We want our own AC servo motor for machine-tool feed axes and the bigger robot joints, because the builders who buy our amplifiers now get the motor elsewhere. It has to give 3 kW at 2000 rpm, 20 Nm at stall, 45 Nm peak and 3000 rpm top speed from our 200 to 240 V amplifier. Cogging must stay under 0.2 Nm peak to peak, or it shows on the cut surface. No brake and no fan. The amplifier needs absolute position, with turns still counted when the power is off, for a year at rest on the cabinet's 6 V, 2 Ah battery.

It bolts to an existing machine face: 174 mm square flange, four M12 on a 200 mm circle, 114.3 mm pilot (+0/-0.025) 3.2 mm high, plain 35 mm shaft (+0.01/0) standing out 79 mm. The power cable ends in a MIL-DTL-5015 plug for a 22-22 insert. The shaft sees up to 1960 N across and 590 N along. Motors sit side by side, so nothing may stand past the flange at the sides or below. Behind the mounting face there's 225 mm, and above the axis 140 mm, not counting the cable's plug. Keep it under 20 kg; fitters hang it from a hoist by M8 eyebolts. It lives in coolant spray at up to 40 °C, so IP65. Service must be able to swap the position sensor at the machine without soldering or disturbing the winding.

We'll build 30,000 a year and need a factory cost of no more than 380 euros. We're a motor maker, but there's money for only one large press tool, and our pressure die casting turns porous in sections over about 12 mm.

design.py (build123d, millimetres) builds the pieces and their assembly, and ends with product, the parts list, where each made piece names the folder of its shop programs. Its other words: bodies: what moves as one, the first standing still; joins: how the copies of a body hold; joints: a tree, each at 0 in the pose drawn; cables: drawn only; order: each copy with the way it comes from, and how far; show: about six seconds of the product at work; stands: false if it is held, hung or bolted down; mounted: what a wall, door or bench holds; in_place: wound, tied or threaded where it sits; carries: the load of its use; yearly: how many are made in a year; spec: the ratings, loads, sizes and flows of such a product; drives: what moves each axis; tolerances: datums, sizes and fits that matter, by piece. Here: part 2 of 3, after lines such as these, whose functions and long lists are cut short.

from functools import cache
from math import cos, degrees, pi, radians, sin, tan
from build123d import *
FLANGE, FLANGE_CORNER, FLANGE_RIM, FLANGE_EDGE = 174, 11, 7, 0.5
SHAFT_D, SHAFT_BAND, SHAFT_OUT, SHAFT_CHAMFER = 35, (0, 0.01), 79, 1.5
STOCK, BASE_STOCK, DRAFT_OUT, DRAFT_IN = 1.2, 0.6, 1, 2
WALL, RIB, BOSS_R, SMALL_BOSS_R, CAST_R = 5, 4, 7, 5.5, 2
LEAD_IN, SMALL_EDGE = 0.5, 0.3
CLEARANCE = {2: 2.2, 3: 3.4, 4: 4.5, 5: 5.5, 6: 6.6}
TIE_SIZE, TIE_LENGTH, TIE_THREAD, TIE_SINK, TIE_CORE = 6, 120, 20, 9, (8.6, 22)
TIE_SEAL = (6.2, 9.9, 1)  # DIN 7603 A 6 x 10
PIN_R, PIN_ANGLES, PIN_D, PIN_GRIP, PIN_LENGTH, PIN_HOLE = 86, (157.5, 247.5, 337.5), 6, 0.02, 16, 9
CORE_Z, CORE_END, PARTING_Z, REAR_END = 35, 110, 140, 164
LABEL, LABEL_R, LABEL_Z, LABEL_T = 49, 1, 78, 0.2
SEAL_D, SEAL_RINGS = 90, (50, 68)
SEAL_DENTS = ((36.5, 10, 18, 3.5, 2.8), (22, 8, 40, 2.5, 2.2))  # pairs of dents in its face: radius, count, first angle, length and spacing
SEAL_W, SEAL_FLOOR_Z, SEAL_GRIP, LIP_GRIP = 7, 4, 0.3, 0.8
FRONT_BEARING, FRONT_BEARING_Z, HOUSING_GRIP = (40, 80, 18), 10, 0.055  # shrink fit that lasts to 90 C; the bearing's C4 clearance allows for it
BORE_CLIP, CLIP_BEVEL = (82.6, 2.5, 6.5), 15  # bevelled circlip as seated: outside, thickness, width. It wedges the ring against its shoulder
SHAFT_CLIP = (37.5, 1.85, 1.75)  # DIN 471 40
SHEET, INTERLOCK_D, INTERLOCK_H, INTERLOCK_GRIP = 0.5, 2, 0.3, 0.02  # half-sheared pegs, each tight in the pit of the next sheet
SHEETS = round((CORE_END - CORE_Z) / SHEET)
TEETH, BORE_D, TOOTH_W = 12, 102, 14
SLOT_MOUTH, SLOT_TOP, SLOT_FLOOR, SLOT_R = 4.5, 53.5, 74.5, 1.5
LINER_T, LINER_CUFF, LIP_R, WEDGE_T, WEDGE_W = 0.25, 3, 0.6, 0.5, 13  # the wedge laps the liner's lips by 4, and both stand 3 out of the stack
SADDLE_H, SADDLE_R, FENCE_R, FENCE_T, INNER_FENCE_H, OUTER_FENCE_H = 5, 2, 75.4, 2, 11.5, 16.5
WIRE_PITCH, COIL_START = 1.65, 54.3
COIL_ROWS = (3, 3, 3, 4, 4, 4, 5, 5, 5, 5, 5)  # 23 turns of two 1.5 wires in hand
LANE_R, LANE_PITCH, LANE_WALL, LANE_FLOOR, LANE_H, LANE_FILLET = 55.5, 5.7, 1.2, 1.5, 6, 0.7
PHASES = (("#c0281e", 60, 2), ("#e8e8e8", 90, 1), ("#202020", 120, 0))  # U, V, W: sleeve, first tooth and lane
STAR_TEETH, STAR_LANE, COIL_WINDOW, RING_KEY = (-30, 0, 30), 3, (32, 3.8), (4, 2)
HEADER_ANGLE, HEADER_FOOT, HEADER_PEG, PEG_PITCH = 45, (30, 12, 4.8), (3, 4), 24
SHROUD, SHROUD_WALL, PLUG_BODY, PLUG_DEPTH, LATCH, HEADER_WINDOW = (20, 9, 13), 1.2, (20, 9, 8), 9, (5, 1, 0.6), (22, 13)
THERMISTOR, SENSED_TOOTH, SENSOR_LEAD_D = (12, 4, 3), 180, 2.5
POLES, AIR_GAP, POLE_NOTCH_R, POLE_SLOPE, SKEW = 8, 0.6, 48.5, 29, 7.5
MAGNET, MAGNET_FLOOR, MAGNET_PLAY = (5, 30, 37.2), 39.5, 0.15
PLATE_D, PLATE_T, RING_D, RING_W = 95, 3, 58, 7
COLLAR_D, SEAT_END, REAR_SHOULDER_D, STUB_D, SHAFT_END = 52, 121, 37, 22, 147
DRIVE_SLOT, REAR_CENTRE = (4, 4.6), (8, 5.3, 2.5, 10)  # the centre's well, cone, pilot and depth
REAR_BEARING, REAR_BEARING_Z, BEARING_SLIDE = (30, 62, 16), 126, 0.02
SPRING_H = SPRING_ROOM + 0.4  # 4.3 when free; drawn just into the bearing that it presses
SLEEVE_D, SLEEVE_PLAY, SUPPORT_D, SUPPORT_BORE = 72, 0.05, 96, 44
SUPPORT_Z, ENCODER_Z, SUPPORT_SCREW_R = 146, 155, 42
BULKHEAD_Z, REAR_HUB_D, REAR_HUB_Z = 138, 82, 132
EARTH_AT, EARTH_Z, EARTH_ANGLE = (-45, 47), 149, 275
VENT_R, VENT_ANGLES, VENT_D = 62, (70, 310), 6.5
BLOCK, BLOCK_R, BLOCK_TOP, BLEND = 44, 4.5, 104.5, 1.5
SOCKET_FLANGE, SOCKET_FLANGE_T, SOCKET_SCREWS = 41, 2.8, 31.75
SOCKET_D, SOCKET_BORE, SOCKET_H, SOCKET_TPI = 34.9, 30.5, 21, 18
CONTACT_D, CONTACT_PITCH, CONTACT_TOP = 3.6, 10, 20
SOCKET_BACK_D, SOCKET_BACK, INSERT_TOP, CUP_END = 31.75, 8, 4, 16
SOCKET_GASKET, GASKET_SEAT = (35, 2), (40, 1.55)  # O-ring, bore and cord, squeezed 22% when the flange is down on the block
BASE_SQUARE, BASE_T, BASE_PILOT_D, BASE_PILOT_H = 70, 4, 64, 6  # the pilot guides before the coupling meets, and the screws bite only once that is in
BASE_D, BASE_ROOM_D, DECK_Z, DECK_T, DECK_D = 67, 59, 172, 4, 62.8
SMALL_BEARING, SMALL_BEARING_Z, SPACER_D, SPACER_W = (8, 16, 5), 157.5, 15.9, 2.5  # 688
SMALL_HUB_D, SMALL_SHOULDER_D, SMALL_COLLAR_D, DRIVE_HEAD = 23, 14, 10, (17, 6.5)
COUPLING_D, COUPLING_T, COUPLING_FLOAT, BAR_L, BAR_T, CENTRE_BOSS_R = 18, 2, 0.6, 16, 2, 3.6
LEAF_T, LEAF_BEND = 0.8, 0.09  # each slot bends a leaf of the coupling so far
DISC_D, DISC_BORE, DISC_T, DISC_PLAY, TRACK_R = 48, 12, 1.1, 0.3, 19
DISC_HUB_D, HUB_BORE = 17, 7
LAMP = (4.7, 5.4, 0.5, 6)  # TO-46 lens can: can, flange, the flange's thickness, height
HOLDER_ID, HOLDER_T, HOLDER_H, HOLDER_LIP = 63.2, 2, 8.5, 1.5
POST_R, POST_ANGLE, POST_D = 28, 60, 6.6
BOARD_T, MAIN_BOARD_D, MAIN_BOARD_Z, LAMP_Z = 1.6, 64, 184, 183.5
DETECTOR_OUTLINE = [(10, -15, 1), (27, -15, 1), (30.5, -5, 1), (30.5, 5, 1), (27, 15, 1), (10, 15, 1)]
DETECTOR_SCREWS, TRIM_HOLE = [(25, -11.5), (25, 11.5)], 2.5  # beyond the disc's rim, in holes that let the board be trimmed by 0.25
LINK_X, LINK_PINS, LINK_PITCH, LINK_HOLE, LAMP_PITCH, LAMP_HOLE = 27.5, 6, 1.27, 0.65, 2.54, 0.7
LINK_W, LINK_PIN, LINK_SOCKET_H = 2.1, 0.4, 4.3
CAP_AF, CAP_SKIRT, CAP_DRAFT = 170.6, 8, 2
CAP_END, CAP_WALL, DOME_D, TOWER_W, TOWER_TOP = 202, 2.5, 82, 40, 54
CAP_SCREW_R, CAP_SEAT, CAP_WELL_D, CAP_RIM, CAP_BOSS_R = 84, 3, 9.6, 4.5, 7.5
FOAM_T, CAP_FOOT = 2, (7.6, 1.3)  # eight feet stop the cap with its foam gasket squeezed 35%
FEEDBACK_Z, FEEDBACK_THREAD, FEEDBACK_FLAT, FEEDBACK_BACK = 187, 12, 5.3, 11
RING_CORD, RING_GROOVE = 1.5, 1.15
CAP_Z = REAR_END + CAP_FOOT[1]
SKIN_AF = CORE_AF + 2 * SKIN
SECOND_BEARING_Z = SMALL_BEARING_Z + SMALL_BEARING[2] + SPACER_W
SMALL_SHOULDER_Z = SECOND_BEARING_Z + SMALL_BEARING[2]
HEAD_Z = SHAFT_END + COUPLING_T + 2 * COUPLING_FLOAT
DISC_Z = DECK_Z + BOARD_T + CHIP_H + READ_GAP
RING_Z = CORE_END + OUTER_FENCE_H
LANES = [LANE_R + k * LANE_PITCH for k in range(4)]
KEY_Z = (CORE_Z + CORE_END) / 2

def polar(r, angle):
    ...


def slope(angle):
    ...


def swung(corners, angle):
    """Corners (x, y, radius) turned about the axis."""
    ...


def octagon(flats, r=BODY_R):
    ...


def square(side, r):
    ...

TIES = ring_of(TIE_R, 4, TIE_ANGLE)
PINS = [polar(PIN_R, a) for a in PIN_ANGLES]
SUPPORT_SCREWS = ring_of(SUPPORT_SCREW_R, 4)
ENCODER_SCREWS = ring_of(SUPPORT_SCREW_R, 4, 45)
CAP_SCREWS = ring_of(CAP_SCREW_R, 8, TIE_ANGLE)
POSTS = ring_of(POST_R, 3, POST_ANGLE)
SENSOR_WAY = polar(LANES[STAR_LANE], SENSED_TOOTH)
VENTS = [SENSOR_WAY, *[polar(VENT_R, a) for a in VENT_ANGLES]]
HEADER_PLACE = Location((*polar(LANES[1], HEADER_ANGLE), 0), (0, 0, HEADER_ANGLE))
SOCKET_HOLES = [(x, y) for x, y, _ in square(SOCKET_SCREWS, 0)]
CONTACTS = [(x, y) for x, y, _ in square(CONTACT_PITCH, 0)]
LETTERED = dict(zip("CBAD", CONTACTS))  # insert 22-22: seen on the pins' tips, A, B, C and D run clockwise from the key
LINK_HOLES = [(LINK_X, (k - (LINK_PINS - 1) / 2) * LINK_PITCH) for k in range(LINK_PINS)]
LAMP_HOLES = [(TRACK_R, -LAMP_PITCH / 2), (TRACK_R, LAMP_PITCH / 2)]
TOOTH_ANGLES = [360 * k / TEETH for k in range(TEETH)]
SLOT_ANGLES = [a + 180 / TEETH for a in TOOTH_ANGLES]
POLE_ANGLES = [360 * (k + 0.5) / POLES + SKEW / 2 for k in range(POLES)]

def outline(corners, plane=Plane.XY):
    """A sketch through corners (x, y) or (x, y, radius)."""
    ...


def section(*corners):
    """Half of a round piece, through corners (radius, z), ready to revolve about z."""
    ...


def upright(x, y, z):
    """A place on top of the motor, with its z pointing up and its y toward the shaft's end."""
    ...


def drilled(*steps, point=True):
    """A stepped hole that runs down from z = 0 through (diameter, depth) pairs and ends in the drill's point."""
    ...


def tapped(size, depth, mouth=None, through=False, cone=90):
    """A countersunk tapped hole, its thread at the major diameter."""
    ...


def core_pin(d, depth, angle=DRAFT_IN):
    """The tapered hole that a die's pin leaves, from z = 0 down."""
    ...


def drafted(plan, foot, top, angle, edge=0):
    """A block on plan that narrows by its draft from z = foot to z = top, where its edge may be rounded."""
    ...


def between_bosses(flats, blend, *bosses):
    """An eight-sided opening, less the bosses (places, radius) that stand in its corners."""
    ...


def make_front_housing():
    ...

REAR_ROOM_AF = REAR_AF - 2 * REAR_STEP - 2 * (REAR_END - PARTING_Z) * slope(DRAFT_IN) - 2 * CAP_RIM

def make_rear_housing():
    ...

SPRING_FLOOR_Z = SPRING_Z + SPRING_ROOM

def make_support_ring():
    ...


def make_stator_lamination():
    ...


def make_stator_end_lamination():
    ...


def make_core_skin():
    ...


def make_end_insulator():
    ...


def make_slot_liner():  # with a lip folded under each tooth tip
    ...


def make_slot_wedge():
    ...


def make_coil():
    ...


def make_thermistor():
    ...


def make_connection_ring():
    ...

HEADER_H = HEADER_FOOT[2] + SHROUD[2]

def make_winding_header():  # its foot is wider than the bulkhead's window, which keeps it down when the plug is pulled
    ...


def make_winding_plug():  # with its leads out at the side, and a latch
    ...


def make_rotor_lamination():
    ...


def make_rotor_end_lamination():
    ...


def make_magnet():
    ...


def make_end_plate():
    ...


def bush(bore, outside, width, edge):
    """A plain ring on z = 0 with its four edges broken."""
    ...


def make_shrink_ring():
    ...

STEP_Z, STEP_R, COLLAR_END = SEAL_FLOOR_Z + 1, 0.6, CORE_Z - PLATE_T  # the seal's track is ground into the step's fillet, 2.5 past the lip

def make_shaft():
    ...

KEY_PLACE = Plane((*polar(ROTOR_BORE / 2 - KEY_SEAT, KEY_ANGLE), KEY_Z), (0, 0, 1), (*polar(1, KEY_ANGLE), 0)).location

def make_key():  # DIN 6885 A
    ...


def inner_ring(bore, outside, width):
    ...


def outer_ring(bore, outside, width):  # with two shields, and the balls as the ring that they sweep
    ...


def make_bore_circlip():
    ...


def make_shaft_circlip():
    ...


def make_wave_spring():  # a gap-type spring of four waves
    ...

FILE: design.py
def make_oil_seal():
    shaft, outer, first, second = SHAFT_D / 2, (SEAL_D + SEAL_GRIP) / 2, SEAL_RINGS[0] / 2, SEAL_RINGS[1] / 2
    with BuildPart() as seal:
        revolve(section(
            (shaft, 0.2), (shaft + 1.5, 0), (shaft + 2.5, 0.9), (first - 0.8, 0.9), (first - 0.8, 1.4), (first, 1.4), (first, 0), (second - 0.4, 0), (second - 0.4, 0.4),
            (second + 0.4, 0.4), (second + 0.4, 0), (outer - 0.5, 0), (outer, 0.5), (outer, SEAL_W - 0.8), (outer - 0.5, SEAL_W),
            # steel case, and the main lip under its garter spring
            (outer - 2.2, SEAL_W), (outer - 2.2, 2.4), (shaft + 2.4, 2.4), (shaft + 2, 3.4), (shaft + 3.6, 3.8, 0.6), (shaft + 3.6, 5.8, 0.6), (shaft + 1.2, 6.2),
            (shaft - LIP_GRIP / 2, 4.9), (shaft - LIP_GRIP / 2, 4.5), (shaft + 0.9, 2), (shaft, 0.7)), Axis.Z)
        for (r, count, angle, length, spacing), face in zip(SEAL_DENTS, (0, 0.9)):
            with BuildSketch(Plane.XY.offset(face)):
                with PolarLocations(r, count, angle), GridLocations(1, spacing, 1, 2):
                    Rectangle(length, 0.8)
            extrude(amount=0.4, mode=Mode.SUBTRACT)
    return seal.part


# ---------------------------------------------------------------- power socket

def make_socket_shell():
    pitch, crest, bore = 25.4 / SOCKET_TPI, SOCKET_D / 2, SOCKET_BORE / 2
    root, first = crest - 0.55 * pitch, SOCKET_FLANGE_T + 1.5
    thread = [c for k in range(10) for c in ((root, first + k * pitch), (crest, first + (k + 0.42) * pitch), (crest, first + (k + 0.58) * pitch))]  # as rings
    with BuildPart() as shell:
        extrude(outline(square(SOCKET_FLANGE, 4)), SOCKET_FLANGE_T)
        revolve(section((0, -SOCKET_BACK), (SOCKET_BACK_D / 2, -SOCKET_BACK), (SOCKET_BACK_D / 2, 0), (root, 0), *thread, (root, first + 10 * pitch),
                        (root, SOCKET_H - 0.5), (root - 0.5, SOCKET_H), (0, SOCKET_H)), Axis.Z)
        with Locations((0, 0, SOCKET_H)):
            Hole(bore, SOCKET_H - INSERT_TOP)
        Hole(SOCKET_BACK_D / 2 - 1.5)
        with Locations((0, -bore, INSERT_TOP)):  # key
            Box(2.4, 3, SOCKET_H - INSERT_TOP - 1.5, align=(Align.CENTER, Align.CENTER, Align.MIN))
        with Locations(*SOCKET_HOLES):
            Hole(CLEARANCE[3] / 2)
    return shell.part


def make_socket_insert():
    with BuildPart() as insert:
        with BuildSketch(Plane.XY.offset(-SOCKET_BACK)):
            Circle(SOCKET_BACK_D / 2 - 1.5)
            with Locations(*CONTACTS):
                Circle(CONTACT_D / 2, mode=Mode.SUBTRACT)
        extrude(amount=SOCKET_BACK + INSERT_TOP)
    return insert.part


def make_socket_pin():
    r, cup = CONTACT_D / 2, CONTACT_D / 2 + 1
    with BuildPart() as pin:
        revolve(section((0, -CUP_END + 0.5), (cup - 0.6, -CUP_END + 0.5), (cup - 0.6, -CUP_END), (cup, -CUP_END), (cup, -SOCKET_BACK), (r, -SOCKET_BACK),
                        (r, CONTACT_TOP, r - 0.2), (0, CONTACT_TOP)), Axis.Z)
    return pin.part


def make_socket_gasket():
    bore, cord = SOCKET_GASKET
    with BuildPart() as gasket:
        Torus((bore + cord) / 2, cord / 2)
    return gasket.part


LUG_T, LUG_BARREL = 0.8, (7, 15)


def make_earth_lug():  # DIN 46234 4-6
    with BuildPart() as lug:
        with BuildSketch():
            Circle(4)
            with Locations((LUG_BARREL[0] / 2 + 1, 0)):
                Rectangle(LUG_BARREL[0], 4)
            Circle(2.15, mode=Mode.SUBTRACT)
        extrude(amount=LUG_T)
        with BuildSketch(Plane.YZ.offset(LUG_BARREL[0])):
            with Locations((0, 2.8)):
                Circle(2.8)
        extrude(amount=LUG_BARREL[1] - LUG_BARREL[0])
    return lug.part


def make_grommet():  # slit, so that it goes over the thermistor's lead behind its plug; the slit isn't drawn
    bore, waist, bead = 1.5, VENT_D / 2, VENT_D / 2 + 0.8
    with BuildPart() as grommet:
        revolve(section((bore, -1.5), (waist - 0.3, -1.5), (bead, 0), (waist, 0), (waist, WALL), (waist + 1.75, WALL), (waist + 1.75, WALL + 1.5, 0.8), (bore, WALL + 1.5, 0.5)), Axis.Z)
    return grommet.part


# ---------------------------------------------------------------- encoder

DECK_STEP_Z = DECK_Z - HOLDER_LIP - 0.5
LINK_SLOT = (3, 9.5)
SMALL_HUB_Z, POST_BOSS_Z, DETECTOR_BOSS_Z = SMALL_BEARING_Z, DECK_Z - 9, DECK_Z - 6.5
SMALL_SEAT_R = (SMALL_BEARING[1] + BEARING_SLIDE) / 2  # all four rings slide on and are bonded under preload
SMALL_BORE = [(SMALL_SEAT_R + SMALL_EDGE, SMALL_HUB_Z), (SMALL_SEAT_R, SMALL_HUB_Z + SMALL_EDGE), (SMALL_SEAT_R, SMALL_SHOULDER_Z, 0.2),
              (SMALL_SHOULDER_D / 2, SMALL_SHOULDER_Z), (SMALL_SHOULDER_D / 2, DECK_Z + 1)]


@cache
def base_casting():
    """The encoder's base as it leaves the die, which parts at the face of its flange."""
    face, nose, top, under = ENCODER_Z - BASE_STOCK, ENCODER_Z - BASE_PILOT_H - BASE_STOCK, DECK_Z + BASE_STOCK, DECK_Z - DECK_T
    pilot, room, hub, seat = BASE_PILOT_D / 2 + BASE_STOCK, BASE_ROOM_D / 2, SMALL_HUB_D / 2, SMALL_BEARING[1] / 2 - BASE_STOCK / 2
    with BuildPart() as casting:
        extrude(outline(square(BASE_SQUARE, 5), Plane.XY.offset(face)), BASE_T + BASE_STOCK, taper=DRAFT_IN + 1)
        revolve(section((0, nose), (pilot - 0.2, nose), (pilot, face), (BASE_D / 2 + 0.6, face), (BASE_D / 2, DECK_STEP_Z - 1), (DECK_D / 2 + BASE_STOCK, DECK_STEP_Z + BASE_STOCK),
                        (DECK_D / 2 + BASE_STOCK - 0.1, top), (0, top)), Axis.Z)
        revolve(section((0, nose), (room, nose), (room - 0.8, under, CAST_R), (hub + 0.7, under, CAST_R), (hub, SMALL_HUB_Z - BASE_STOCK), (seat, SMALL_HUB_Z - BASE_STOCK),
                        (seat - 0.7, SMALL_SHOULDER_Z - BASE_STOCK), (SMALL_SHOULDER_D / 2 - BASE_STOCK, SMALL_SHOULDER_Z - BASE_STOCK), (SMALL_SHOULDER_D / 2 - BASE_STOCK - 0.3, top), (0, top)),
                Axis.Z, mode=Mode.SUBTRACT)
        with BuildSketch(Plane.XY.offset(under + 1)):
            with Locations(*POSTS):
                Circle(4)
        extrude(amount=POST_BOSS_Z - under - 1, taper=2 * DRAFT_IN)
        with BuildSketch(Plane.XY.offset(under + 1)):
            with Locations(*DETECTOR_SCREWS):
                Circle(2.8)
        extrude(amount=DETECTOR_BOSS_Z - under - 1, taper=2 * DRAFT_IN)
        with BuildSketch(Plane.XY.offset(top)):  # keeps clear of the board link's solder joints
            with Locations((LINK_X, 0)):
                RectangleRounded(LINK_SLOT[0] + 1.5, LINK_SLOT[1] + 1.5, 1.5)
        extrude(amount=-BASE_STOCK - 1.2, taper=3 * DRAFT_IN, mode=Mode.SUBTRACT)
    return casting.part


def make_encoder_base():
    pilot, nose, deck = (BASE_PILOT_D - SLEEVE_PLAY) / 2, ENCODER_Z - BASE_PILOT_H, DECK_D / 2
    with BuildPart() as base:
        add(base_casting())
        revolve(section((0, nose), (pilot - LEAD_IN, nose), (pilot, nose + LEAD_IN), (pilot, ENCODER_Z, 0.4), (BASE_SQUARE, ENCODER_Z), (BASE_SQUARE, nose - 2), (0, nose - 2)), Axis.Z, mode=Mode.SUBTRACT)
        revolve(section((0, nose), (SMALL_HUB_D / 2 + 1, nose), (SMALL_HUB_D / 2 + 1, SMALL_HUB_Z), *SMALL_BORE, (0, SMALL_BORE[-1][1])), Axis.Z, mode=Mode.SUBTRACT)
        revolve(section((0, DECK_Z), (deck - SMALL_EDGE, DECK_Z), (deck, DECK_Z - SMALL_EDGE), (deck, DECK_STEP_Z, 0.4), (BASE_D, DECK_STEP_Z), (BASE_D, DECK_Z + 2), (0, DECK_Z + 2)), Axis.Z, mode=Mode.SUBTRACT)
        with Locations(*ENCODER_SCREWS):
            Hole(CLEARANCE[4] / 2, 2 * DECK_Z)
        with Locations(*[(x, y, DECK_Z) for x, y in POSTS]):
            add(tapped(3, DECK_Z - POST_BOSS_Z, through=True), mode=Mode.SUBTRACT)
        with Locations(*[(x, y, DECK_Z) for x, y in DETECTOR_SCREWS]):
            add(tapped(2, DECK_Z - DETECTOR_BOSS_Z, through=True), mode=Mode.SUBTRACT)
    return base.part


SMALL_SEAT_D, HUB_SEAT_D, DISC_SPIGOT_D = SMALL_BEARING[0] - BEARING_SLIDE, HUB_BORE - BEARING_SLIDE, DISC_BORE - DISC_PLAY
HEAD_END, HUB_SEAT_Z, DISC_HUB_Z, SMALL_SHAFT_END = HEAD_Z + DRIVE_HEAD[1], SMALL_SHOULDER_Z - 0.5, DISC_Z - 2, DISC_Z + DISC_T + 0.5


def make_encoder_shaft():  # goes in from the front; its head has the same slot as the motor's shaft
    head, r, seat, c, half = DRIVE_HEAD[0] / 2, SMALL_SEAT_D / 2, HUB_SEAT_D / 2, SMALL_EDGE, DRIVE_SLOT[0] / 2
    with BuildPart() as shaft:
        revolve(section((0, HEAD_Z), (head - c, HEAD_Z), (head, HEAD_Z + c), (head, HEAD_END), (SMALL_COLLAR_D / 2, HEAD_END, 0.2), (SMALL_COLLAR_D / 2, SMALL_BEARING_Z),
                        (r, SMALL_BEARING_Z, 0.2), (r, HUB_SEAT_Z - LEAD_IN), (seat, HUB_SEAT_Z), (seat, SMALL_SHAFT_END - c), (seat - c, SMALL_SHAFT_END),
                        (0, SMALL_SHAFT_END)), Axis.Z)
        flank = [(half + LEAD_IN, HEAD_Z), (half, HEAD_Z + LEAD_IN), (half, HEAD_Z + DRIVE_SLOT[1])]
        extrude(outline(flank + [(-x, z) for x, z in reversed(flank)], Plane.XZ), DRIVE_HEAD[0], both=True, mode=Mode.SUBTRACT)
    return shaft.part


def make_disc_hub():  # slides on, and is bonded while a weight of 15 N on it preloads the two bearings
    bore, nose, flange, spigot, c = HUB_BORE / 2, SMALL_COLLAR_D / 2, DISC_HUB_D / 2, DISC_SPIGOT_D / 2, SMALL_EDGE
    with BuildPart() as hub:
        revolve(section((bore + c, SMALL_SHOULDER_Z), (nose, SMALL_SHOULDER_Z), (nose, DISC_HUB_Z, 0.2), (flange, DISC_HUB_Z), (flange, DISC_Z), (spigot, DISC_Z, 0.2),
                        (spigot, SMALL_SHAFT_END - c), (spigot - c, SMALL_SHAFT_END), (bore, SMALL_SHAFT_END), (bore, SMALL_SHOULDER_Z + c)), Axis.Z)
    return hub.part


def make_bearing_spacer():
    with BuildPart() as spacer:
        with BuildSketch():
            Circle(SPACER_D / 2)
            Circle(SMALL_SHOULDER_D / 2, mode=Mode.SUBTRACT)
        extrude(amount=SPACER_W)
    return spacer.part


def coupling_bar():
    """A bar along x on z = 0, as tall as its slot is deep, and beside it the leaf that presses its whole flank on the slot's."""
    flank, high = DRIVE_SLOT[0] / 2 + LEAF_BEND / 2, DRIVE_SLOT[1]
    back = flank - 0.12
    with BuildPart() as bar:
        extrude(outline([(-flank, 0), (BAR_T - flank, 0), (BAR_T - flank, high), (0.8 - flank, high), (-flank, high - 0.8)], Plane.YZ), BAR_L / 2, both=True)
        extrude(outline([(back - LEAF_T, 0), (back, 0), (back, high - 1.4), (flank, high - 1), (flank, high - 0.7), (back - LEAF_T + 0.4, high), (back - LEAF_T, high)], Plane.YZ),
                BAR_L / 2, both=True)
    return bar.part


def make_coupling():  # Oldham disc, greased: one sprung bar for the motor's shaft, and across it one for the encoder's
    with BuildPart() as coupling:
        with BuildSketch():
            Circle(COUPLING_D / 2)
        extrude(amount=COUPLING_T, taper=DRAFT_OUT)
        with Locations(Rot(180, 0, 0), Location((0, 0, COUPLING_T), (0, 0, 90))):
            add(coupling_bar())
        # half a boss in the well of the motor's shaft keeps the disc central until the encoder is on
        with BuildPart(mode=Mode.PRIVATE) as boss:
            revolve(section((0, 0), (CENTRE_BOSS_R, 0), (CENTRE_BOSS_R, -2), (CENTRE_BOSS_R - 1, -3), (0, -3)), Axis.Z)
            split(bisect_by=Plane.XZ.offset(-BAR_T / 2), keep=Keep.BOTTOM)
        add(boss.part)
    return coupling.part


def make_code_disc():
    return bush(DISC_BORE, DISC_D, DISC_T, 0.2)


def make_holder():  # dust ring over the disc, which carries the lamp and the main board
    inner, outer, posts = HOLDER_ID / 2, HOLDER_ID / 2 + HOLDER_T, MAIN_BOARD_Z - DECK_Z
    lean, roof, lamp = (HOLDER_H + HOLDER_LIP) * slope(DRAFT_OUT), HOLDER_H - HOLDER_T, LAMP_Z - DECK_Z - LAMP[2]
    with BuildPart() as holder:
        revolve(section((0, roof), (inner - lean, roof, 1), (inner, -HOLDER_LIP), (outer, -HOLDER_LIP), (outer - lean, HOLDER_H, 1), (0, HOLDER_H)), Axis.Z)
        with BuildSketch(Plane.XY.offset(roof + 1)):
            with PolarLocations(POST_R + 0.6, 3, POST_ANGLE):
                SlotCenterToCenter(1.2, POST_D)
        extrude(amount=-roof - 1, taper=DRAFT_OUT)
        with BuildSketch(Plane.XY.offset(roof + 1)):
            with Locations(*POSTS):
                Circle(POST_D / 2)
        extrude(amount=posts - roof - 1, taper=DRAFT_OUT)
        with BuildSketch(Plane.XY.offset(HOLDER_H)):
            with Locations((TRACK_R, 0)):
                Circle(LAMP[0] / 2 + 1.5)
        extrude(amount=lamp - HOLDER_H, taper=2 * DRAFT_OUT)
        with Locations(*[Location((x, y, 0), (180, 0, 0)) for x, y in POSTS]):
            add(core_pin(CLEARANCE[3] + 0.4, posts, DRAFT_OUT), mode=Mode.SUBTRACT)
        with Locations(Location((TRACK_R, 0, roof), (180, 0, 0))):
            add(core_pin(LAMP[0] + 0.22, lamp - roof, DRAFT_OUT), mode=Mode.SUBTRACT)
        with BuildSketch(Plane.XY.offset(roof)):
            with Locations((LINK_X, 0)):
                RectangleRounded(*LINK_SLOT, 1)
        extrude(amount=HOLDER_T, taper=2 * DRAFT_OUT, mode=Mode.SUBTRACT)
    return holder.part


def make_lamp():
    can, flange, thick, height = LAMP
    with BuildPart() as lamp:
        revolve(section((0, 0), (flange / 2, 0), (flange / 2, thick), (can / 2, thick), (can / 2, height - 1), (0, height - 1)), Axis.Z)
        with Locations((0, 0, height - can / 2)):  # lens
            Sphere(can / 2, arc_size1=20, align=None)
        with GridLocations(1, LAMP_PITCH, 1, 2):
            Cylinder(0.22, 3.5, align=(Align.CENTER, Align.CENTER, Align.MAX))
    return lamp.part


def make_detector_board():
    with BuildPart() as board:
        with BuildSketch():
            add(outline(DETECTOR_OUTLINE))
            with Locations(*DETECTOR_SCREWS):
                Circle(TRIM_HOLE / 2, mode=Mode.SUBTRACT)
            with Locations(*LINK_HOLES):
                Circle(LINK_HOLE / 2, mode=Mode.SUBTRACT)
        extrude(amount=BOARD_T)
    return board.part


def make_main_board():
    with BuildPart() as board:
        with BuildSketch():
            Circle(MAIN_BOARD_D / 2)
            for spots, d in ((POSTS, 3.2), (LINK_HOLES, LINK_HOLE), (LAMP_HOLES, LAMP_HOLE)):
                with Locations(*spots):
                    Circle(d / 2, mode=Mode.SUBTRACT)
        extrude(amount=BOARD_T)
    return board.part


def link_pins(side):
    with BuildSketch() as pins:
        with GridLocations(1, LINK_PITCH, 1, LINK_PINS):
            Rectangle(side, side)
    return pins.sketch


def make_board_link():  # stacking pin header
    with BuildPart() as link:
        Box(LINK_W, LINK_PINS * LINK_PITCH, 1.5, align=(Align.CENTER, Align.CENTER, Align.MIN))
        with BuildSketch(Plane.XY.offset(0.4 - BOARD_T)):
            add(link_pins(LINK_PIN))
        extrude(amount=MAIN_BOARD_Z - DECK_Z - 1.6)
    return link.part

def make_link_socket():  # under the main board, which lifts off the link
    with BuildPart() as socket:
        Box(LINK_W, LINK_PINS * LINK_PITCH, LINK_SOCKET_H, align=(Align.CENTER, Align.CENTER, Align.MAX))
        with BuildSketch(Plane.XY.offset(-LINK_SOCKET_H)):
            add(link_pins(LINK_PIN))
        extrude(amount=LINK_SOCKET_H - 0.7, mode=Mode.SUBTRACT)
        extrude(link_pins(LINK_PIN), BOARD_T + 0.8)
    return socket.part


# ---------------------------------------------------------------- cap

CAP_H, DOME_H = CAP_END - CAP_Z, CAP_END - CAP_Z - CAP_SKIRT
FEEDBACK_PLACE = upright(0, TOWER_TOP, FEEDBACK_Z - CAP_Z)
PAD_W, PAD_T = 22, 2.8


def dome(inset, z, height, edge):
    """The cap's dome with the tower for the feedback socket, from z up; inset gives its inside."""
    with BuildSketch() as plan:
        Circle(DOME_D / 2 - inset)
        Rectangle(TOWER_W - 2 * inset, TOWER_TOP + 1 - inset, align=(Align.CENTER, Align.MIN))
        fillet(plan.vertices().group_by(Axis.Y)[-1], 8 - inset)
        fillet(plan.vertices().filter_by(lambda v: abs(Vector(v).length - DOME_D / 2 + inset) < 0.01 and v.Y > 1), 3 + inset)
    return drafted(plan.sketch, z, z + height, CAP_DRAFT, edge)


def feedback_seat(above):
    """The flat seat and the hole for the feedback socket."""
    seat, hole = PAD_W / 2 - 0.5, FEEDBACK_THREAD / 2 + 0.1
    with BuildPart() as steel:
        revolve(section((0, above), (seat + above * slope(2 * DRAFT_IN), above), (seat, 0), (hole + 0.1, 0), (hole, -PAD_T), (0, -PAD_T)), Axis.Z)
        with Locations((FEEDBACK_FLAT + 0.15, 0, 0)):  # flat, against turning
            Box(FEEDBACK_THREAD, FEEDBACK_THREAD, PAD_T, align=(Align.MIN, Align.CENTER, Align.MAX), mode=Mode.SUBTRACT)
    return steel.part


def make_cap():
    under, well, hole = CAP_SKIRT - CAP_WALL, CAP_SKIRT - CAP_SEAT, CLEARANCE[4] + 0.2
    with BuildPart() as cap:
        add(drafted(outline(octagon(CAP_AF, 4)), 0, CAP_SKIRT, CAP_DRAFT, 1.5))
        # dome and hollow
        add(dome(0, CAP_SKIRT, DOME_H, CAP_WALL + 1))
        fillet([e for e in cap.edges().filter_by_position(Axis.Z, CAP_SKIRT - 0.01, CAP_SKIRT + 0.01) if e.center().length < TOWER_TOP + 10], 1.5)
        add(drafted(between_bosses(CAP_AF - 2 * CAP_WALL, 2, (CAP_SCREWS, CAP_WELL_D / 2 + CAP_WALL)), 0, under, CAP_DRAFT, 1), mode=Mode.SUBTRACT)
        add(dome(CAP_WALL - 0.1, under, DOME_H, 1), mode=Mode.SUBTRACT)
        # feet, and wells for the screws' heads
        with BuildSketch():
            with Locations(*CAP_SCREWS):
                Circle(CAP_FOOT[0] / 2)
        extrude(amount=-CAP_FOOT[1], taper=CAP_DRAFT)
        with Locations(*[(x, y, CAP_SKIRT) for x, y in CAP_SCREWS]):
            add(drilled((CAP_WELL_D + 0.4, 0), (CAP_WELL_D, well), (hole + 0.1, well), (hole, CAP_SKIRT), (hole, CAP_SKIRT + CAP_FOOT[1]), point=False), mode=Mode.SUBTRACT)
        # ribs, whose ends enter the housing and guide the cap
        tab = REAR_ROOM_AF / 2 - 1.1
        with BuildSketch(Plane.XY.offset(under)):
            with PolarLocations((DOME_D / 2 + CAP_AF / 2) / 2 - 1, 4, 45):
                Rectangle(CAP_AF / 2 - DOME_D / 2 - 1, 1.6)
        extrude(amount=-4, taper=DRAFT_OUT)
        with BuildSketch(Plane.XY.offset(under)):
            with PolarLocations(tab - 2.8, 4, 45):
                Rectangle(6, 1.8)
        extrude(amount=-under - 3.5, taper=DRAFT_OUT)
        # flat seat and hole for the feedback socket
        with BuildSketch(Plane(FEEDBACK_PLACE).offset(-PAD_T)):
            with Locations((0, FEEDBACK_Z - CAP_Z - under - 2)):
                Rectangle(PAD_W, CAP_H - CAP_WALL - under - 1, align=(Align.CENTER, Align.MAX))
        extrude(amount=1.5)
        with Locations(FEEDBACK_PLACE):
            add(feedback_seat(2), mode=Mode.SUBTRACT)
    return cap.part


CAP_GASKET, CAP_GASKET_HOLE = (CAP_AF - 0.4, 4), CAP_FOOT[0] + 0.4


def make_cap_gasket():
    with BuildPart() as gasket:
        with BuildSketch():
            add(outline(octagon(*CAP_GASKET)))
            add(between_bosses(REAR_ROOM_AF + 0.4, 2, (CAP_SCREWS, CAP_BOSS_R - 0.3)), mode=Mode.SUBTRACT)
            with Locations(*CAP_SCREWS):
                Circle(CAP_GASKET_HOLE / 2, mode=Mode.SUBTRACT)
        extrude(amount=FOAM_T)
    return gasket.part


def make_feedback_socket():  # ten pins, panel mounted
    neck, groove = FEEDBACK_THREAD / 2, (7, 7 + 1.4 * RING_CORD)
    with BuildPart() as socket:
        revolve(section((0, -FEEDBACK_BACK), (neck, -FEEDBACK_BACK), (neck, 0), (groove[0], 0), (groove[0], RING_GROOVE), (groove[1], RING_GROOVE), (groove[1], 0), (10, 0), (10, 3),
                        (7.5, 3), (7.5, 9), (8, 9.5), (8, 11), (7.2, 14), (6, 14), (6, 5), (0, 5)), Axis.Z)
        with BuildSketch(Plane.XY.offset(5)):
            with Locations(*[(2.2 * (k - (n - 1) / 2), y) for n, y in ((3, -2.2), (4, 0), (3, 2.2)) for k in range(n)]):
                Circle(0.4)
        extrude(amount=6)
        with Locations((FEEDBACK_FLAT, 0, 0)):  # flat, against turning
            Box(neck, FEEDBACK_THREAD, FEEDBACK_BACK, align=(Align.MIN, Align.CENTER, Align.MAX), mode=Mode.SUBTRACT)
        with Locations((0, 6, 5)):  # key
            Box(1.5, 2, 8, align=(Align.CENTER, Align.CENTER, Align.MIN))
    return socket.part


def make_feedback_ring():
    with BuildPart() as ring:
        Torus(7 + RING_CORD / 2, RING_CORD / 2)
    return ring.part


def make_label():
    with BuildPart() as label:
        extrude(outline(square(LABEL, LABEL_R)), LABEL_T)
    return label.part


# ---------------------------------------------------------------- standard fasteners

def cap_screw(d, length):  # ISO 4762
    head, key = {3: (5.5, 2.5), 4: (7, 3), 5: (8.5, 4), 6: (10, 5)}[d]
    with BuildPart() as screw:
        revolve(section((0, -length), (0.4 * d, -length), (d / 2, 0.1 * d - length), (d / 2, 0), (head / 2, 0), (head / 2, 0.9 * d), (0.45 * head, d), (0, d)), Axis.Z)
        with BuildSketch(Plane.XY.offset(d)):
            RegularPolygon(key / 2, 6, major_radius=False)
        extrude(amount=-0.55 * d, mode=Mode.SUBTRACT)
    return screw.part


def pan_screw(d, length):  # ISO 7045
    head, high = {2: (4, 1.6), 3: (5.6, 2.4), 4: (8, 3.1)}[d]
    with BuildPart() as screw:
        revolve(section((0, -length), (0.4 * d, -length), (d / 2, 0.1 * d - length), (d / 2, 0), (head / 2, 0), (head / 2, high, 0.55 * high), (0, high)), Axis.Z)
        with BuildSketch(Plane.XY.offset(high)):
            Rectangle(0.5 * head, 0.12 * head)
            Rectangle(0.12 * head, 0.5 * head)
        extrude(amount=-0.6 * high, mode=Mode.SUBTRACT)
    return screw.part


def make_stack_pin():
    with BuildPart() as pin:
        Cylinder(PIN_D / 2, PIN_LENGTH, align=(Align.CENTER, Align.CENTER, Align.MIN))
        chamfer(pin.edges().filter_by(GeomType.CIRCLE), 0.6)
    return pin.part


WASHER, LOCK_WASHER = (4.3, 9, 0.8), (4.3, 9, 0.5)  # ISO 7089 M4; DIN 137 M4, pressed flat


def make_washer():
    return bush(*WASHER, 0.05)


def make_tie_seal():
    return bush(*TIE_SEAL, 0.05)


def make_lock_washer():
    return bush(*LOCK_WASHER, 0.05)


def make_feedback_nut():  # ISO 4035 M12 x 1
    with BuildPart() as nut:
        with BuildSketch():
            RegularPolygon(9, 6, major_radius=False)
            Circle(FEEDBACK_THREAD / 2, mode=Mode.SUBTRACT)
        extrude(amount=6)
    return nut.part


# ---------------------------------------------------------------- the motor

MOTOR = Plane((0, 0, FLANGE / 2), (-1, 0, 0), (0, 1, 0)).location
BACK, FORWARD, UP = [0, 1, 0], [0, -1, 0], [0, 0, 1]
COIL_END = CORE_END + SADDLE_H
PACK = SHEETS // 2
LANE_Z, HEADER_Z = RING_Z + (LANE_FLOOR + LANE_H) / 2, RING_Z + LANE_H


def coil_top(r):
    """Radius and station of the top of the coil's row that lies nearest to r, at the rear."""
    row = min(int((r - COIL_START) / WIRE_PITCH), len(COIL_ROWS) - 1)
    return COIL_START + (row + 0.5) * WIRE_PITCH, COIL_END + COIL_ROWS[row] * WIRE_PITCH


SENSOR_R, SENSOR_Z = coil_top(LANES[STAR_LANE])


def at(z, x=0, y=0, turn=0, flip=False):
    """A place on the motor at station z; flip turns the piece to face the shaft's end."""
    return MOTOR * Location((x, y, z), (0, 0, turn)) * Rot(0, 180 * flip, 0)


def on_top(x, y, z):
    return MOTOR * upright(x, y, z)


def spot(x, y, z):
    """A point of the motor in the product's frame."""
    return [-x, z, y + FLANGE / 2]


def way(x, y, z):
    return [-x, z, y]


if __name__ == "__main__":
    stator_sheet, rotor_sheet, rotor_end, stack_pin = make_stator_lamination(), make_rotor_lamination(), make_rotor_end_lamination(), make_stack_pin()
    packs = at(CORE_Z), at(CORE_END, flip=True)
    insulator, liner, wedge, coil = make_end_insulator(), make_slot_liner(), make_slot_wedge(), make_coil()
    magnet, end_plate, socket_pin, washer = make_magnet(), make_end_plate(), make_socket_pin(), make_washer()
    small_inner, small_outer = inner_ring(*SMALL_BEARING), outer_ring(*SMALL_BEARING)
    tie_screw, support_screw, encoder_screw, cap_bolt = cap_screw(TIE_SIZE, TIE_LENGTH), cap_screw(5, 20), cap_screw(4, 8), cap_screw(4, 12)
    socket_screw, board_screw, detector_screw, tie_seal = pan_screw(3, 10), cap_screw(3, 20), pan_screw(2, 6), make_tie_seal()
    socket, feedback = on_top(0, BLOCK_TOP, PARTING_Z), at(CAP_Z) * FEEDBACK_PLACE
    assembly = Compound(children=[
        at(0) * make_front_housing(),  # Front housing-1
        at(0) * make_rear_housing(),  # Rear housing-1
        *[at(TIE_SINK - TIE_SEAL[2], x, y, flip=True) * tie_screw for x, y in TIES],  # Tie screw
        *[at(TIE_SINK, x, y, flip=True) * tie_seal for x, y in TIES],  # Tie screw seal
        *[at(CORE_Z + k * SHEET) * stator_sheet for k in range(SHEETS - 1)],  # Stator lamination
        at(CORE_END - SHEET) * make_stator_end_lamination(),  # Stator end lamination-1
        *[at(z, x, y) * stack_pin for z in (CORE_Z - PIN_HOLE, CORE_END + PIN_HOLE - PIN_LENGTH) for x, y in PINS],  # Stack pin
        at(0) * make_core_skin(),  # Core skin-1
        at(CORE_Z, flip=True) * insulator,  # End insulator-1
        at(CORE_END) * insulator,  # End insulator-2
        *[at(CORE_Z - LINER_CUFF, turn=a) * liner for a in SLOT_ANGLES],  # Slot liner
        *[at(KEY_Z, turn=a) * coil for a in TOOTH_ANGLES],  # Coil
        *[at(KEY_Z, *polar(SLOT_TOP + LINER_T, a), a) * Rot(0, 90, 0) * wedge for a in SLOT_ANGLES],  # Slot wedge
        at(SENSOR_Z, *polar(SENSOR_R, SENSED_TOOTH), SENSED_TOOTH + 90) * make_thermistor(),  # Thermistor-1
        at(RING_Z) * make_connection_ring(),  # Connection ring-1
        at(HEADER_Z) * HEADER_PLACE * make_winding_header(),  # Winding header-1
        at(HEADER_Z + HEADER_H) * HEADER_PLACE * make_winding_plug(),  # Winding plug-1
        at(0) * make_shaft(),  # Shaft-1
        at(0) * KEY_PLACE * make_key(),  # Rotor key-1
        *[at(z) * end_plate for z in (COLLAR_END, CORE_END)],  # End plate
        *[pack * Pos(0, 0, k * SHEET) * rotor_sheet for pack in packs for k in range(PACK - 1)],  # Rotor lamination
        *[pack * Pos(0, 0, (PACK - 1) * SHEET) * rotor_end for pack in packs],  # Rotor end lamination
        *[pack * Location(polar(MAGNET_FLOOR, a), a) * magnet for pack in packs for a in POLE_ANGLES],  # Magnet
        at(CORE_END + PLATE_T) * make_shrink_ring(),  # Shrink ring-1
        at(FRONT_BEARING_Z) * outer_ring(*FRONT_BEARING),  # Front bearing outer-1
        at(FRONT_BEARING_Z) * inner_ring(*FRONT_BEARING),  # Front bearing inner-1
        at(FRONT_BEARING_Z - BORE_CLIP[1]) * make_bore_circlip(),  # Bore circlip-1
        at(FRONT_BEARING_Z - SHAFT_CLIP[2]) * make_shaft_circlip(),  # Shaft circlip-1
        at(SEAL_FLOOR_Z - SEAL_W) * make_oil_seal(),  # Oil seal-1
        at(REAR_BEARING_Z) * outer_ring(*REAR_BEARING),  # Rear bearing outer-1
        at(REAR_BEARING_Z) * inner_ring(*REAR_BEARING),  # Rear bearing inner-1
        at(SPRING_FLOOR_Z - SPRING_H) * make_wave_spring(),  # Wave spring-1
        at(0) * make_support_ring(),  # Support ring-1
        *[at(ENCODER_Z, x, y) * support_screw for x, y in SUPPORT_SCREWS],  # Support screw
        socket * Pos(0, 0, -GASKET_SEAT[1] / 2) * make_socket_gasket(),  # Socket gasket-1
        socket * make_socket_shell(),  # Power socket-1
        socket * make_socket_insert(),  # Socket insert-1
        *[socket * Pos(x, y) * socket_pin for x, y in CONTACTS],  # Socket pin
        *[socket * Pos(x, y, SOCKET_FLANGE_T) * socket_screw for x, y in SOCKET_HOLES],  # Socket screw
        at(EARTH_Z, *EARTH_AT, EARTH_ANGLE) * make_earth_lug(),  # Earth lug-1
        at(EARTH_Z + LUG_T, *EARTH_AT) * make_lock_washer(),  # Earth lock washer-1
        at(EARTH_Z + LUG_T + LOCK_WASHER[2], *EARTH_AT) * pan_screw(4, 8),  # Earth screw-1
        at(BULKHEAD_Z, *VENTS[0]) * make_grommet(),  # Grommet-1
        at(SHAFT_END + COUPLING_FLOAT) * make_coupling(),  # Coupling-1
        at(0) * make_encoder_base(),  # Encoder base-1
        *[at(z) * small_outer for z in (SMALL_BEARING_Z, SECOND_BEARING_Z)],  # Encoder bearing outer
        *[at(z) * small_inner for z in (SMALL_BEARING_Z, SECOND_BEARING_Z)],  # Encoder bearing inner
        at(SECOND_BEARING_Z - SPACER_W) * make_bearing_spacer(),  # Bearing spacer-1
        at(0) * make_encoder_shaft(),  # Encoder shaft-1
        at(0) * make_disc_hub(),  # Disc hub-1
        at(DECK_Z) * make_detector_board(),  # Detector board-1
        at(DECK_Z + BOARD_T, LINK_X) * make_board_link(),  # Board link-1
        *[at(DECK_Z + BOARD_T, x, y) * detector_screw for x, y in DETECTOR_SCREWS],  # Detector screw
        at(DISC_Z) * make_code_disc(),  # Code disc-1
        at(DECK_Z) * make_holder(),  # Holder-1
        at(LAMP_Z, TRACK_R, flip=True) * make_lamp(),  # Lamp-1
        at(MAIN_BOARD_Z) * make_main_board(),  # Main board-1
        at(MAIN_BOARD_Z, LINK_X) * make_link_socket(),  # Link socket-1
        *[at(MAIN_BOARD_Z + BOARD_T, x, y) * board_screw for x, y in POSTS],  # Board screw
        *[at(ENCODER_Z + BASE_T, x, y) * encoder_screw for x, y in ENCODER_SCREWS],  # Encoder screw
        at(REAR_END) * make_cap_gasket(),  # Cap gasket-1
        at(CAP_Z) * make_cap(),  # Cap-1
        feedback * make_feedback_socket(),  # Feedback socket-1
        feedback * Pos(0, 0, RING_GROOVE / 2) * make_feedback_ring(),  # Feedback O-ring-1
        feedback * Pos(0, 0, -PAD_T - 6) * make_feedback_nut(),  # Feedback nut-1
        *[at(CAP_Z + CAP_SEAT, x, y) * washer for x, y in CAP_SCREWS],  # Cap washer
        *[at(CAP_Z + CAP_SEAT + WASHER[2], x, y) * cap_bolt for x, y in CAP_SCREWS],  # Cap screw
        on_top(0, SKIN_AF / 2, LABEL_Z) * make_label(),  # Label-1
    ])


def copies(name, count):
    return [f"{name}-{k}" for k in range(1, count + 1)]


def one_by_one(names, side, travel):
    return [{"put": [name], "from": side, "travel": travel} for name in names]


def together(names, side, travel):
    return {"put": names, "from": side, "travel": travel}


def made(folder, material, finish, **more):
    return {"folder": folder, "material": material, "finish": finish, **more}


def bought(name, finish, material, grams, **more):
    return {"bought": name, "finish": finish, "material": material, "grams": grams, **more}


def limits(*rounds):
    """The bands of a piece's round faces, each given as (diameter, station, band)."""
    return {"features": [{"at": [d / 2, 0, z], "size": band} for d, z, band in rounds]}


STATOR_SHEETS, PLAIN_SHEETS = [*copies("Stator lamination", SHEETS - 1), "Stator end lamination-1"], copies("Rotor lamination", SHEETS - 2)
PACKS = [[*PLAIN_SHEETS[k * (PACK - 1):(k + 1) * (PACK - 1)], end] for k, end in enumerate(copies("Rotor end lamination", 2))]
ROTOR_SHEETS, FRONT_PINS, REAR_PINS = PACKS[0] + PACKS[1], copies("Stack pin", 6)[:3], copies("Stack pin", 6)[3:]
COILS, MAGNETS, LINERS, WEDGES = copies("Coil", TEETH), copies("Magnet", 2 * POLES), copies("Slot liner", TEETH), copies("Slot wedge", TEETH)
POWER_SOCKET = "power socket MS3102E22-22P, sealed, 4 pins, 46 A 500 V"

# Power rail: three phases from an amplifier on 200 to 240 V, which fuses them and limits them to 17.7 A at stall and 42 A peak, on socket pins A, B and C.
#   Both are rms: with the shaft held still, one pin carries up to 25 A without end, and 59 A at the peak.
#   The motor takes 144 V at its rated 3 kW and 2000 rpm. 20 Nm is its continuous torque at stall and 3000 rpm its top speed, not one working point:
#   there it takes the amplifier's full voltage, with a little field weakening on 200 V mains.
#   Leads of 3.5 mm2 are soldered to the socket on the bench and end in a keyed, latched plug. Its header feeds the first coil of U, V and W; jumpers put
#   four coils in series and two links close the star, each phase in a lane of its own, crimped to the coils' ends and fixed by the varnish.
#   Pin D earths the rear housing by a lead with a loop, which is the last to go taut; tie screws and pins carry the earth to the stack and the front housing.
# Encoder rail: 5 V, 0.3 A from the amplifier and 6 V, 0.2 mA at rest from its battery, with the RS-422 request and data pairs, on the feedback socket. The harness,
#   looped so that the cap lifts clear before it is unplugged, goes to J1 of the main board. That board makes 3.3 V for its controller, and switches it to the
#   lamp and, through the board link, to the detector.
# The thermistor and its sleeved lead have reinforced insulation; the lead has a way of its own, away from the power leads, to J2 of the main board.
#   The amplifier trips when it reads 145 C.
# There is no brake or fan; the emergency stop opens the amplifier's contactor.
HARNESS_PLUG, SENSOR_PLUG, PLUG_H, LEAD_D = (-4, -18), (-21, 11), 1, 3.6
CUP_Y, BOARD_TOP, PIGTAIL_Z = BLOCK_TOP - CUP_END, MAIN_BOARD_Z + BOARD_T, HEADER_Z + HEADER_H + PLUG_BODY[2] / 2


def round_axis(r, angle, z, rise=0, hand=1):
    """A point of a wire that runs round the axis, and its heading."""
    return (*polar(r, angle), z), (*polar(hand, angle + 90), rise)


def cable(d, colour, *points):
    return {"d": d, "finish": colour + " plastic", "through": [["stator", spot(*point), way(*heading)] for point, heading in points]}


def in_lane(lane, start, end, hand=1):
    """Points of a wire that lies in a lane between two angles."""
    count = max(round(abs(end - start) / 25), 1)
    return [round_axis(LANES[lane], start + (end - start) * k / count, LANE_Z, 0, hand) for k in range(count + 1)]


def on_coil(lane, angle, rise, hand=1):
    return round_axis(LANES[lane], angle, coil_top(LANES[lane])[1], rise * (LANE_Z - coil_top(LANES[lane])[1]) / 6, hand)


def jumper(colour, tooth, lane):
    ramp = degrees(COIL_WINDOW[0] / 2 / LANES[lane])
    return cable(LEAD_D, colour, on_coil(lane, tooth + 1, 1), *in_lane(lane, tooth + ramp + 1, tooth + 89 - ramp), on_coil(lane, tooth + 89, -1))


def star_link(tooth):
    return cable(LEAD_D, "#d9c9a0", on_coil(STAR_LANE, tooth + 1, 1), round_axis(LANES[STAR_LANE], tooth + 15, LANE_Z), on_coil(STAR_LANE, tooth + 29, -1))


def phase_lead(colour, tooth, lane):
    """From a phase's first coil to its contact in the header."""
    start, end = tooth - 1 - degrees(COIL_WINDOW[0] / 2 / LANES[lane]), HEADER_ANGLE + 1
    run = in_lane(lane, start, end, -1)
    return cable(LEAD_D, colour, on_coil(lane, tooth - 1, 1, -1), *(run if start - end > 5 else run[-1:]))


def cup(pin):
    x, ahead = LETTERED[pin]
    return (x, CUP_Y, PARTING_Z - ahead), (0, 1, 0)


def pigtail(colour, _, lane, pin, *between):
    """From the side of the plug to a cup of the power socket."""
    (x, y), = swung([(LANES[lane], PLUG_BODY[1] / 2)], HEADER_ANGLE)
    return cable(LEAD_D, colour, ((x, y, PIGTAIL_Z), (*polar(1, HEADER_ANGLE + 90), 0)), *between, cup(pin))


LUG_END = (EARTH_AT[0] + polar(LUG_BARREL[1], EARTH_ANGLE)[0], EARTH_AT[1] + polar(LUG_BARREL[1], EARTH_ANGLE)[1], EARTH_Z + 2.8)
cables = [
    pigtail(*PHASES[0], "A", ((21, 62, 151), (-1, 0.25, -0.25)), ((-1, 74, 145), (-0.65, 1, -0.1))),
    pigtail(*PHASES[1], "B", ((15, 58, 152), (-1, 0.3, -0.35)), ((-2, 71, 139), (-0.45, 1, -0.55))),
    pigtail(*PHASES[2], "C", ((18, 54, 150), (-1, 0.5, -0.5)), ((6, 70, 138), (-0.15, 1, -0.4))),
    *[phase_lead(*phase) for phase in PHASES],
    *[jumper(colour, first + 90 * k, lane) for colour, first, lane in PHASES for k in range(3)],
    *[star_link(tooth) for tooth in STAR_TEETH[:2]],
    cable(LEAD_D, "#2e9a3c", (LUG_END, (*polar(1, EARTH_ANGLE), 0)), ((-55, 19.5, 152), (-1, 0, 0)), ((-66.5, 31, 152), (0, 1, 0)), ((-55, 52, 152), (0.7, 0.7, 0)),
          ((-23, 62, 156), (1, 0.1, 0.05)), ((1, 72, 150), (0.7, 1, -0.55)), cup("D")),
    cable(SENSOR_LEAD_D, "#2f62b0", ((*SENSOR_WAY, SENSOR_Z + THERMISTOR[2]), (0, 0, 1)), ((*SENSOR_WAY, SUPPORT_Z), (0, 0, 1)), ((-62, 4, 160), (1, 0.35, 0.4)),
          ((-44, 9.5, 163.5), (1, 0.15, 0.15)), ((-34.3, SENSOR_PLUG[1], 173), (0, 0, 1)), ((-34.3, SENSOR_PLUG[1], 180.5), (0, 0, 1)),
          ((SENSOR_PLUG[0] - 5.5, SENSOR_PLUG[1], BOARD_TOP + 2.7), (1, 0, 0)), ((*SENSOR_PLUG, BOARD_TOP + PLUG_H), (1, 0, -0.7))),
    cable(3, "#303030", ((0, TOWER_TOP - FEEDBACK_BACK, FEEDBACK_Z), (0, -1, 0)), ((-13, 24, BOARD_TOP + 9), (-1, -0.8, 0.2)), ((-27, -2, BOARD_TOP + 11), (0, -1, 0)),
          ((-2, -28, BOARD_TOP + 11), (1, 0, 0)), ((20, -9, BOARD_TOP + 11), (0, 1, 0)), ((8, 4, BOARD_TOP + 11), (-1, 0, 0)),
          ((HARNESS_PLUG[0], HARNESS_PLUG[1] + 11, BOARD_TOP + 11), (0, -1, 0)), ((*HARNESS_PLUG, BOARD_TOP + PLUG_H), (0, 0, -1))),
]

product = {
    "name": "AC servo motor, 3 kW, 174 mm flange",
    "yearly": 30000,
    "pieces": {
        "Front housing": made("front_housing", "aluminium A356", "aluminium"),  # bright where it is machined; its cast sides are painted black
        "Rear housing": made("rear_housing", "aluminium A356", "#26272a paint"),
        "Stator lamination": made("stator_lamination", "electrical steel M400-50A", "dark grey steel"),
        "Stator end lamination": made("stator_end_lamination", "electrical steel M400-50A", "dark grey steel"),
        "Core skin": bought("elastic acrylic-epoxy sealing resin, black, 100% elongation", "#26272a plastic", "epoxy resin", 26),  # bought as a liquid, rolled on and cured
        "End insulator": made("end_insulator", "PPS-GF40", "#e6dfc8 plastic"),  # PPS bears class F, and is UL 94 V0 by nature
        "Slot liner": made("slot_liner", "PET", "#f1ead2 plastic"),  # liners and wedges are polyester film faced with aramid paper, class F
        "Slot wedge": made("slot_wedge", "PET", "#f1ead2 plastic"),
        "Coil": bought("enamelled copper winding wire 1.5, class F, 23 turns of two in hand", "copper", "copper", 164),
        "Thermistor": bought("NTC winding sensor 100k, reinforced insulation 4 kV to IEC 61800-5-1, with sleeved lead and plug", "#2f62b0 plastic", "epoxy resin", 0.3),
        "Connection ring": made("connection_ring", "PPS-GF40", "#e6dfc8 plastic"),
        "Winding header": bought("keyed power header, 3 turned 2 mm crimp pins at 5.7, 600 V 30 A, 80 A peak, 150 C", "black plastic", "nylon PA46 V0", 6),
        "Winding plug": bought("keyed power plug with latch, 3 poles at 5.7, 600 V 30 A, 80 A peak, 150 C", "black plastic", "nylon PA46 V0", 5),
        "Shaft": made("shaft", "steel C45", "steel"),
        "Rotor key": bought("parallel key DIN 6885 A 6x6x70", "steel", "steel", 19),
        "End plate": made("end_plate", "aluminium 5052-H32", "aluminium"),
        "Rotor lamination": made("rotor_lamination", "electrical steel M400-50A", "dark grey steel"),
        "Rotor end lamination": made("rotor_end_lamination", "electrical steel M400-50A", "dark grey steel"),
        "Magnet": bought("NdFeB magnet N42SH 37.2 x 30 x 5, nickel plated", "nickel", "NdFeB", 42),
        "Shrink ring": made("shrink_ring", "steel C45", "steel"),
        "Front bearing outer": bought("ball bearing 6208-2Z/C4, 40 x 80 x 18", "steel", "steel", 255),
        "Front bearing inner": bought("ball bearing 6208-2Z/C4, 40 x 80 x 18", "steel", "steel", 115),
        "Rear bearing outer": bought("ball bearing 6206-2Z/C3, 30 x 62 x 16", "steel", "steel", 135),
        "Rear bearing inner": bought("ball bearing 6206-2Z/C3, 30 x 62 x 16", "steel", "steel", 65),
        "Bore circlip": bought("bevelled circlip for an 80 bore, 2.5 thick, 15 deg", "blackened steel", "spring steel", 22, flexible=True),
        "Shaft circlip": bought("circlip DIN 471 40 x 1.75", "blackened steel", "spring steel", 6, flexible=True),
        "Oil seal": bought("radial shaft seal TC 35 x 90 x 7, NBR, made to order", "black rubber", "rubber NBR", 55),
        "Wave spring": bought("wave spring for a 62 bearing, free height 4.3, 170 N at 2.4", "blackened steel", "spring steel", 4, flexible=True),
        "Support ring": made("support_ring", "steel C45", "steel"),
        "Socket gasket": {"bought": "ORING 35x2", "material": "rubber NBR"},
        "Power socket": bought(POWER_SOCKET, "#2b302e paint", "aluminium", 19),
        "Socket insert": bought(POWER_SOCKET, "black plastic", "PBT", 8),
        "Socket pin": bought(POWER_SOCKET, "silver", "brass", 4),
        "Earth lug": bought("ring terminal DIN 46234 4-6", "tin", "copper", 2),
        "Grommet": bought("push-in grommet, bore 3, for a 6.5 hole in a 5 wall", "black rubber", "silicone", 0.4),
        "Coupling": made("coupling", "PPS-GF40", "black plastic"),
        "Encoder base": made("encoder_base", "aluminium A380", "aluminium"),
        "Encoder bearing outer": {"bought": "BEARING 688"},
        "Encoder bearing inner": {"bought": "BEARING 688"},
        "Bearing spacer": made("bearing_spacer", "stainless steel 303", "stainless steel"),
        "Encoder shaft": made("encoder_shaft", "stainless steel 304", "stainless steel"),
        "Disc hub": made("disc_hub", "stainless steel 303", "stainless steel"),
        "Detector board": made("detector_board", "FR4", "green plastic"),
        "Main board": made("main_board", "FR4", "green plastic"),
        "Board link": bought("stacking pin header 1 x 6, 1.27 pitch", "gold", "brass", 0.2),
        "Code disc": bought("glass code disc 48 x 12 x 1.1, chrome pattern, 1024 lines and absolute track", "clear", "glass", 5),
        "Link socket": bought("pin socket 1 x 6, 1.27 pitch", "black plastic", "PBT", 0.2),
        "Holder": made("holder", "PBT-GF30", "black plastic"),
        "Lamp": bought("collimated point-source LED 850 nm, 2 V 50 mA, beam +-1.5 deg, TO-46 lens can", "gold", "steel", 0.4),
        "Cap gasket": made("cap_gasket", "foam", "black rubber"),  # closed-cell nitrile
        "Cap": made("cap", "PBT-GF30 V0", "#d81e32 plastic"),
        "Feedback socket": bought("feedback socket, 10 pins, 5 V 3 A, M12 panel mount, IP67", "black plastic", "PBT", 7,
                                  threads=[{"male": True, "d": FEEDBACK_THREAD, "pitch": 1, "from": [0, 0, -1], "to": [0, 0, -FEEDBACK_BACK]}]),
        "Feedback O-ring": {"bought": "ORING 14x1.5", "material": "rubber NBR"},
        "Feedback nut": {"bought": "ISO4035 M12x1"},
        "Label": made("label", "PET", "#f5e018 plastic"),
        "Tie screw": {"bought": "ISO4762 M6x120", "finish": "blackened steel"},
        "Tie screw seal": bought("sealing ring DIN 7603 A 6 x 10 x 1", "copper", "copper", 0.4),
        "Stack pin": {"bought": "ISO2338 6x16"},
        "Support screw": {"bought": "ISO4762 M5x20", "finish": "blackened steel"},
        "Encoder screw": {"bought": "ISO4762 M4x8", "finish": "blackened steel"},
        "Cap screw": {"bought": "ISO4762 M4x12", "finish": "blackened steel"},
        "Cap washer": {"bought": "ISO7089 M4"},
        "Socket screw": {"bought": "ISO7045 M3x10", "finish": "blackened steel"},
        "Earth screw": {"bought": "ISO7045 M4x8"},

        "Earth lock washer": {"bought": "DIN137 M4"},
        "Board screw": {"bought": "ISO4762 M3x20"},
        "Detector screw": {"bought": "ISO7045 M2x6"},
    },
    "bodies": {
        "stator": ["Front housing-1"],
        "rotor": ["Shaft-1", "Rotor key-1", *copies("End plate", 2), *ROTOR_SHEETS, *MAGNETS, "Shrink ring-1", "Front bearing inner-1", "Rear bearing inner-1",
                  "Shaft circlip-1", "Coupling-1", "Encoder shaft-1", *copies("Encoder bearing inner", 2), "Disc hub-1", "Code disc-1"],
    },
    # Every screw but the earth's goes in with medium thread locker, which isn't listed
    # Tie screws 6 Nm, support screws 4 Nm, encoder screws 2 Nm, cap and socket screws 0.6 Nm.
    "joins": [
        *[[sheet, following, "crimp"] for pack in (STATOR_SHEETS, *PACKS) for sheet, following in zip(pack, pack[1:])],  # the die clinches each sheet's pegs into the next
        *[[pin, "Front housing-1", "press"] for pin in FRONT_PINS], *[[pin, "Rear housing-1", "press"] for pin in REAR_PINS],
        *[[sheet, "Shaft-1", "press"] for sheet in ROTOR_SHEETS],  # each pack is heated and shrunk on; the key clocks it
        ["Shrink ring-1", "Shaft-1", "press"],
        *[[magnet, PACKS[k // POLES][PACK // 2], "glue"] for k, magnet in enumerate(MAGNETS)],
        # impregnating varnish bonds the insulation and the coils to the stack
        ["End insulator-1", STATOR_SHEETS[0], "glue"], ["End insulator-2", STATOR_SHEETS[-1], "glue"],
        *[[liner, STATOR_SHEETS[SHEETS // 2], "glue"] for liner in LINERS],
        *[[wedge, liner, "glue"] for wedge, liner in zip(WEDGES, LINERS)],
        *[[coil, "End insulator-2", "tie"] for coil in COILS],
        ["Thermistor-1", COILS[TOOTH_ANGLES.index(SENSED_TOOTH)], "glue"],
        ["Connection ring-1", "End insulator-2", "glue"], ["Winding header-1", "Connection ring-1", "press"], ["Winding plug-1", "Winding header-1", "snap"],
        # resin is spread on both ends of the stack before the housings close on it, and runs on as its skin
        ["Front housing-1", STATOR_SHEETS[0], "glue"], ["Rear housing-1", STATOR_SHEETS[-1], "glue"],
        *[["Core skin-1", other, "glue"] for other in ("Front housing-1", STATOR_SHEETS[SHEETS // 2], "Rear housing-1", "Label-1")],
        ["Front bearing outer-1", "Front housing-1", "press"], ["Oil seal-1", "Front housing-1", "press"],
        ["Front bearing inner-1", "Shaft-1", "press"], ["Rear bearing inner-1", "Shaft-1", "press"],
        *[[ring, "Encoder base-1", "glue"] for ring in copies("Encoder bearing outer", 2)],
        *[[ring, "Encoder shaft-1", "glue"] for ring in copies("Encoder bearing inner", 2)],
        ["Disc hub-1", "Encoder shaft-1", "glue"], ["Code disc-1", "Disc hub-1", "glue"],
        ["Board link-1", "Detector board-1", "solder"], ["Link socket-1", "Main board-1", "solder"], ["Lamp-1", "Main board-1", "solder"],
    ],
    "joints": [{"name": "shaft", "type": "hinge", "on": "stator", "moves": "rotor", "at": spot(0, 0, FRONT_BEARING_Z + FRONT_BEARING[2] / 2), "axis": FORWARD}],
    "drives": [{"joint": "shaft", "by": ["Coil-1", "Magnet-1"], "rated": 20, "peak": 45, "speed": 18000, "brake": False}],
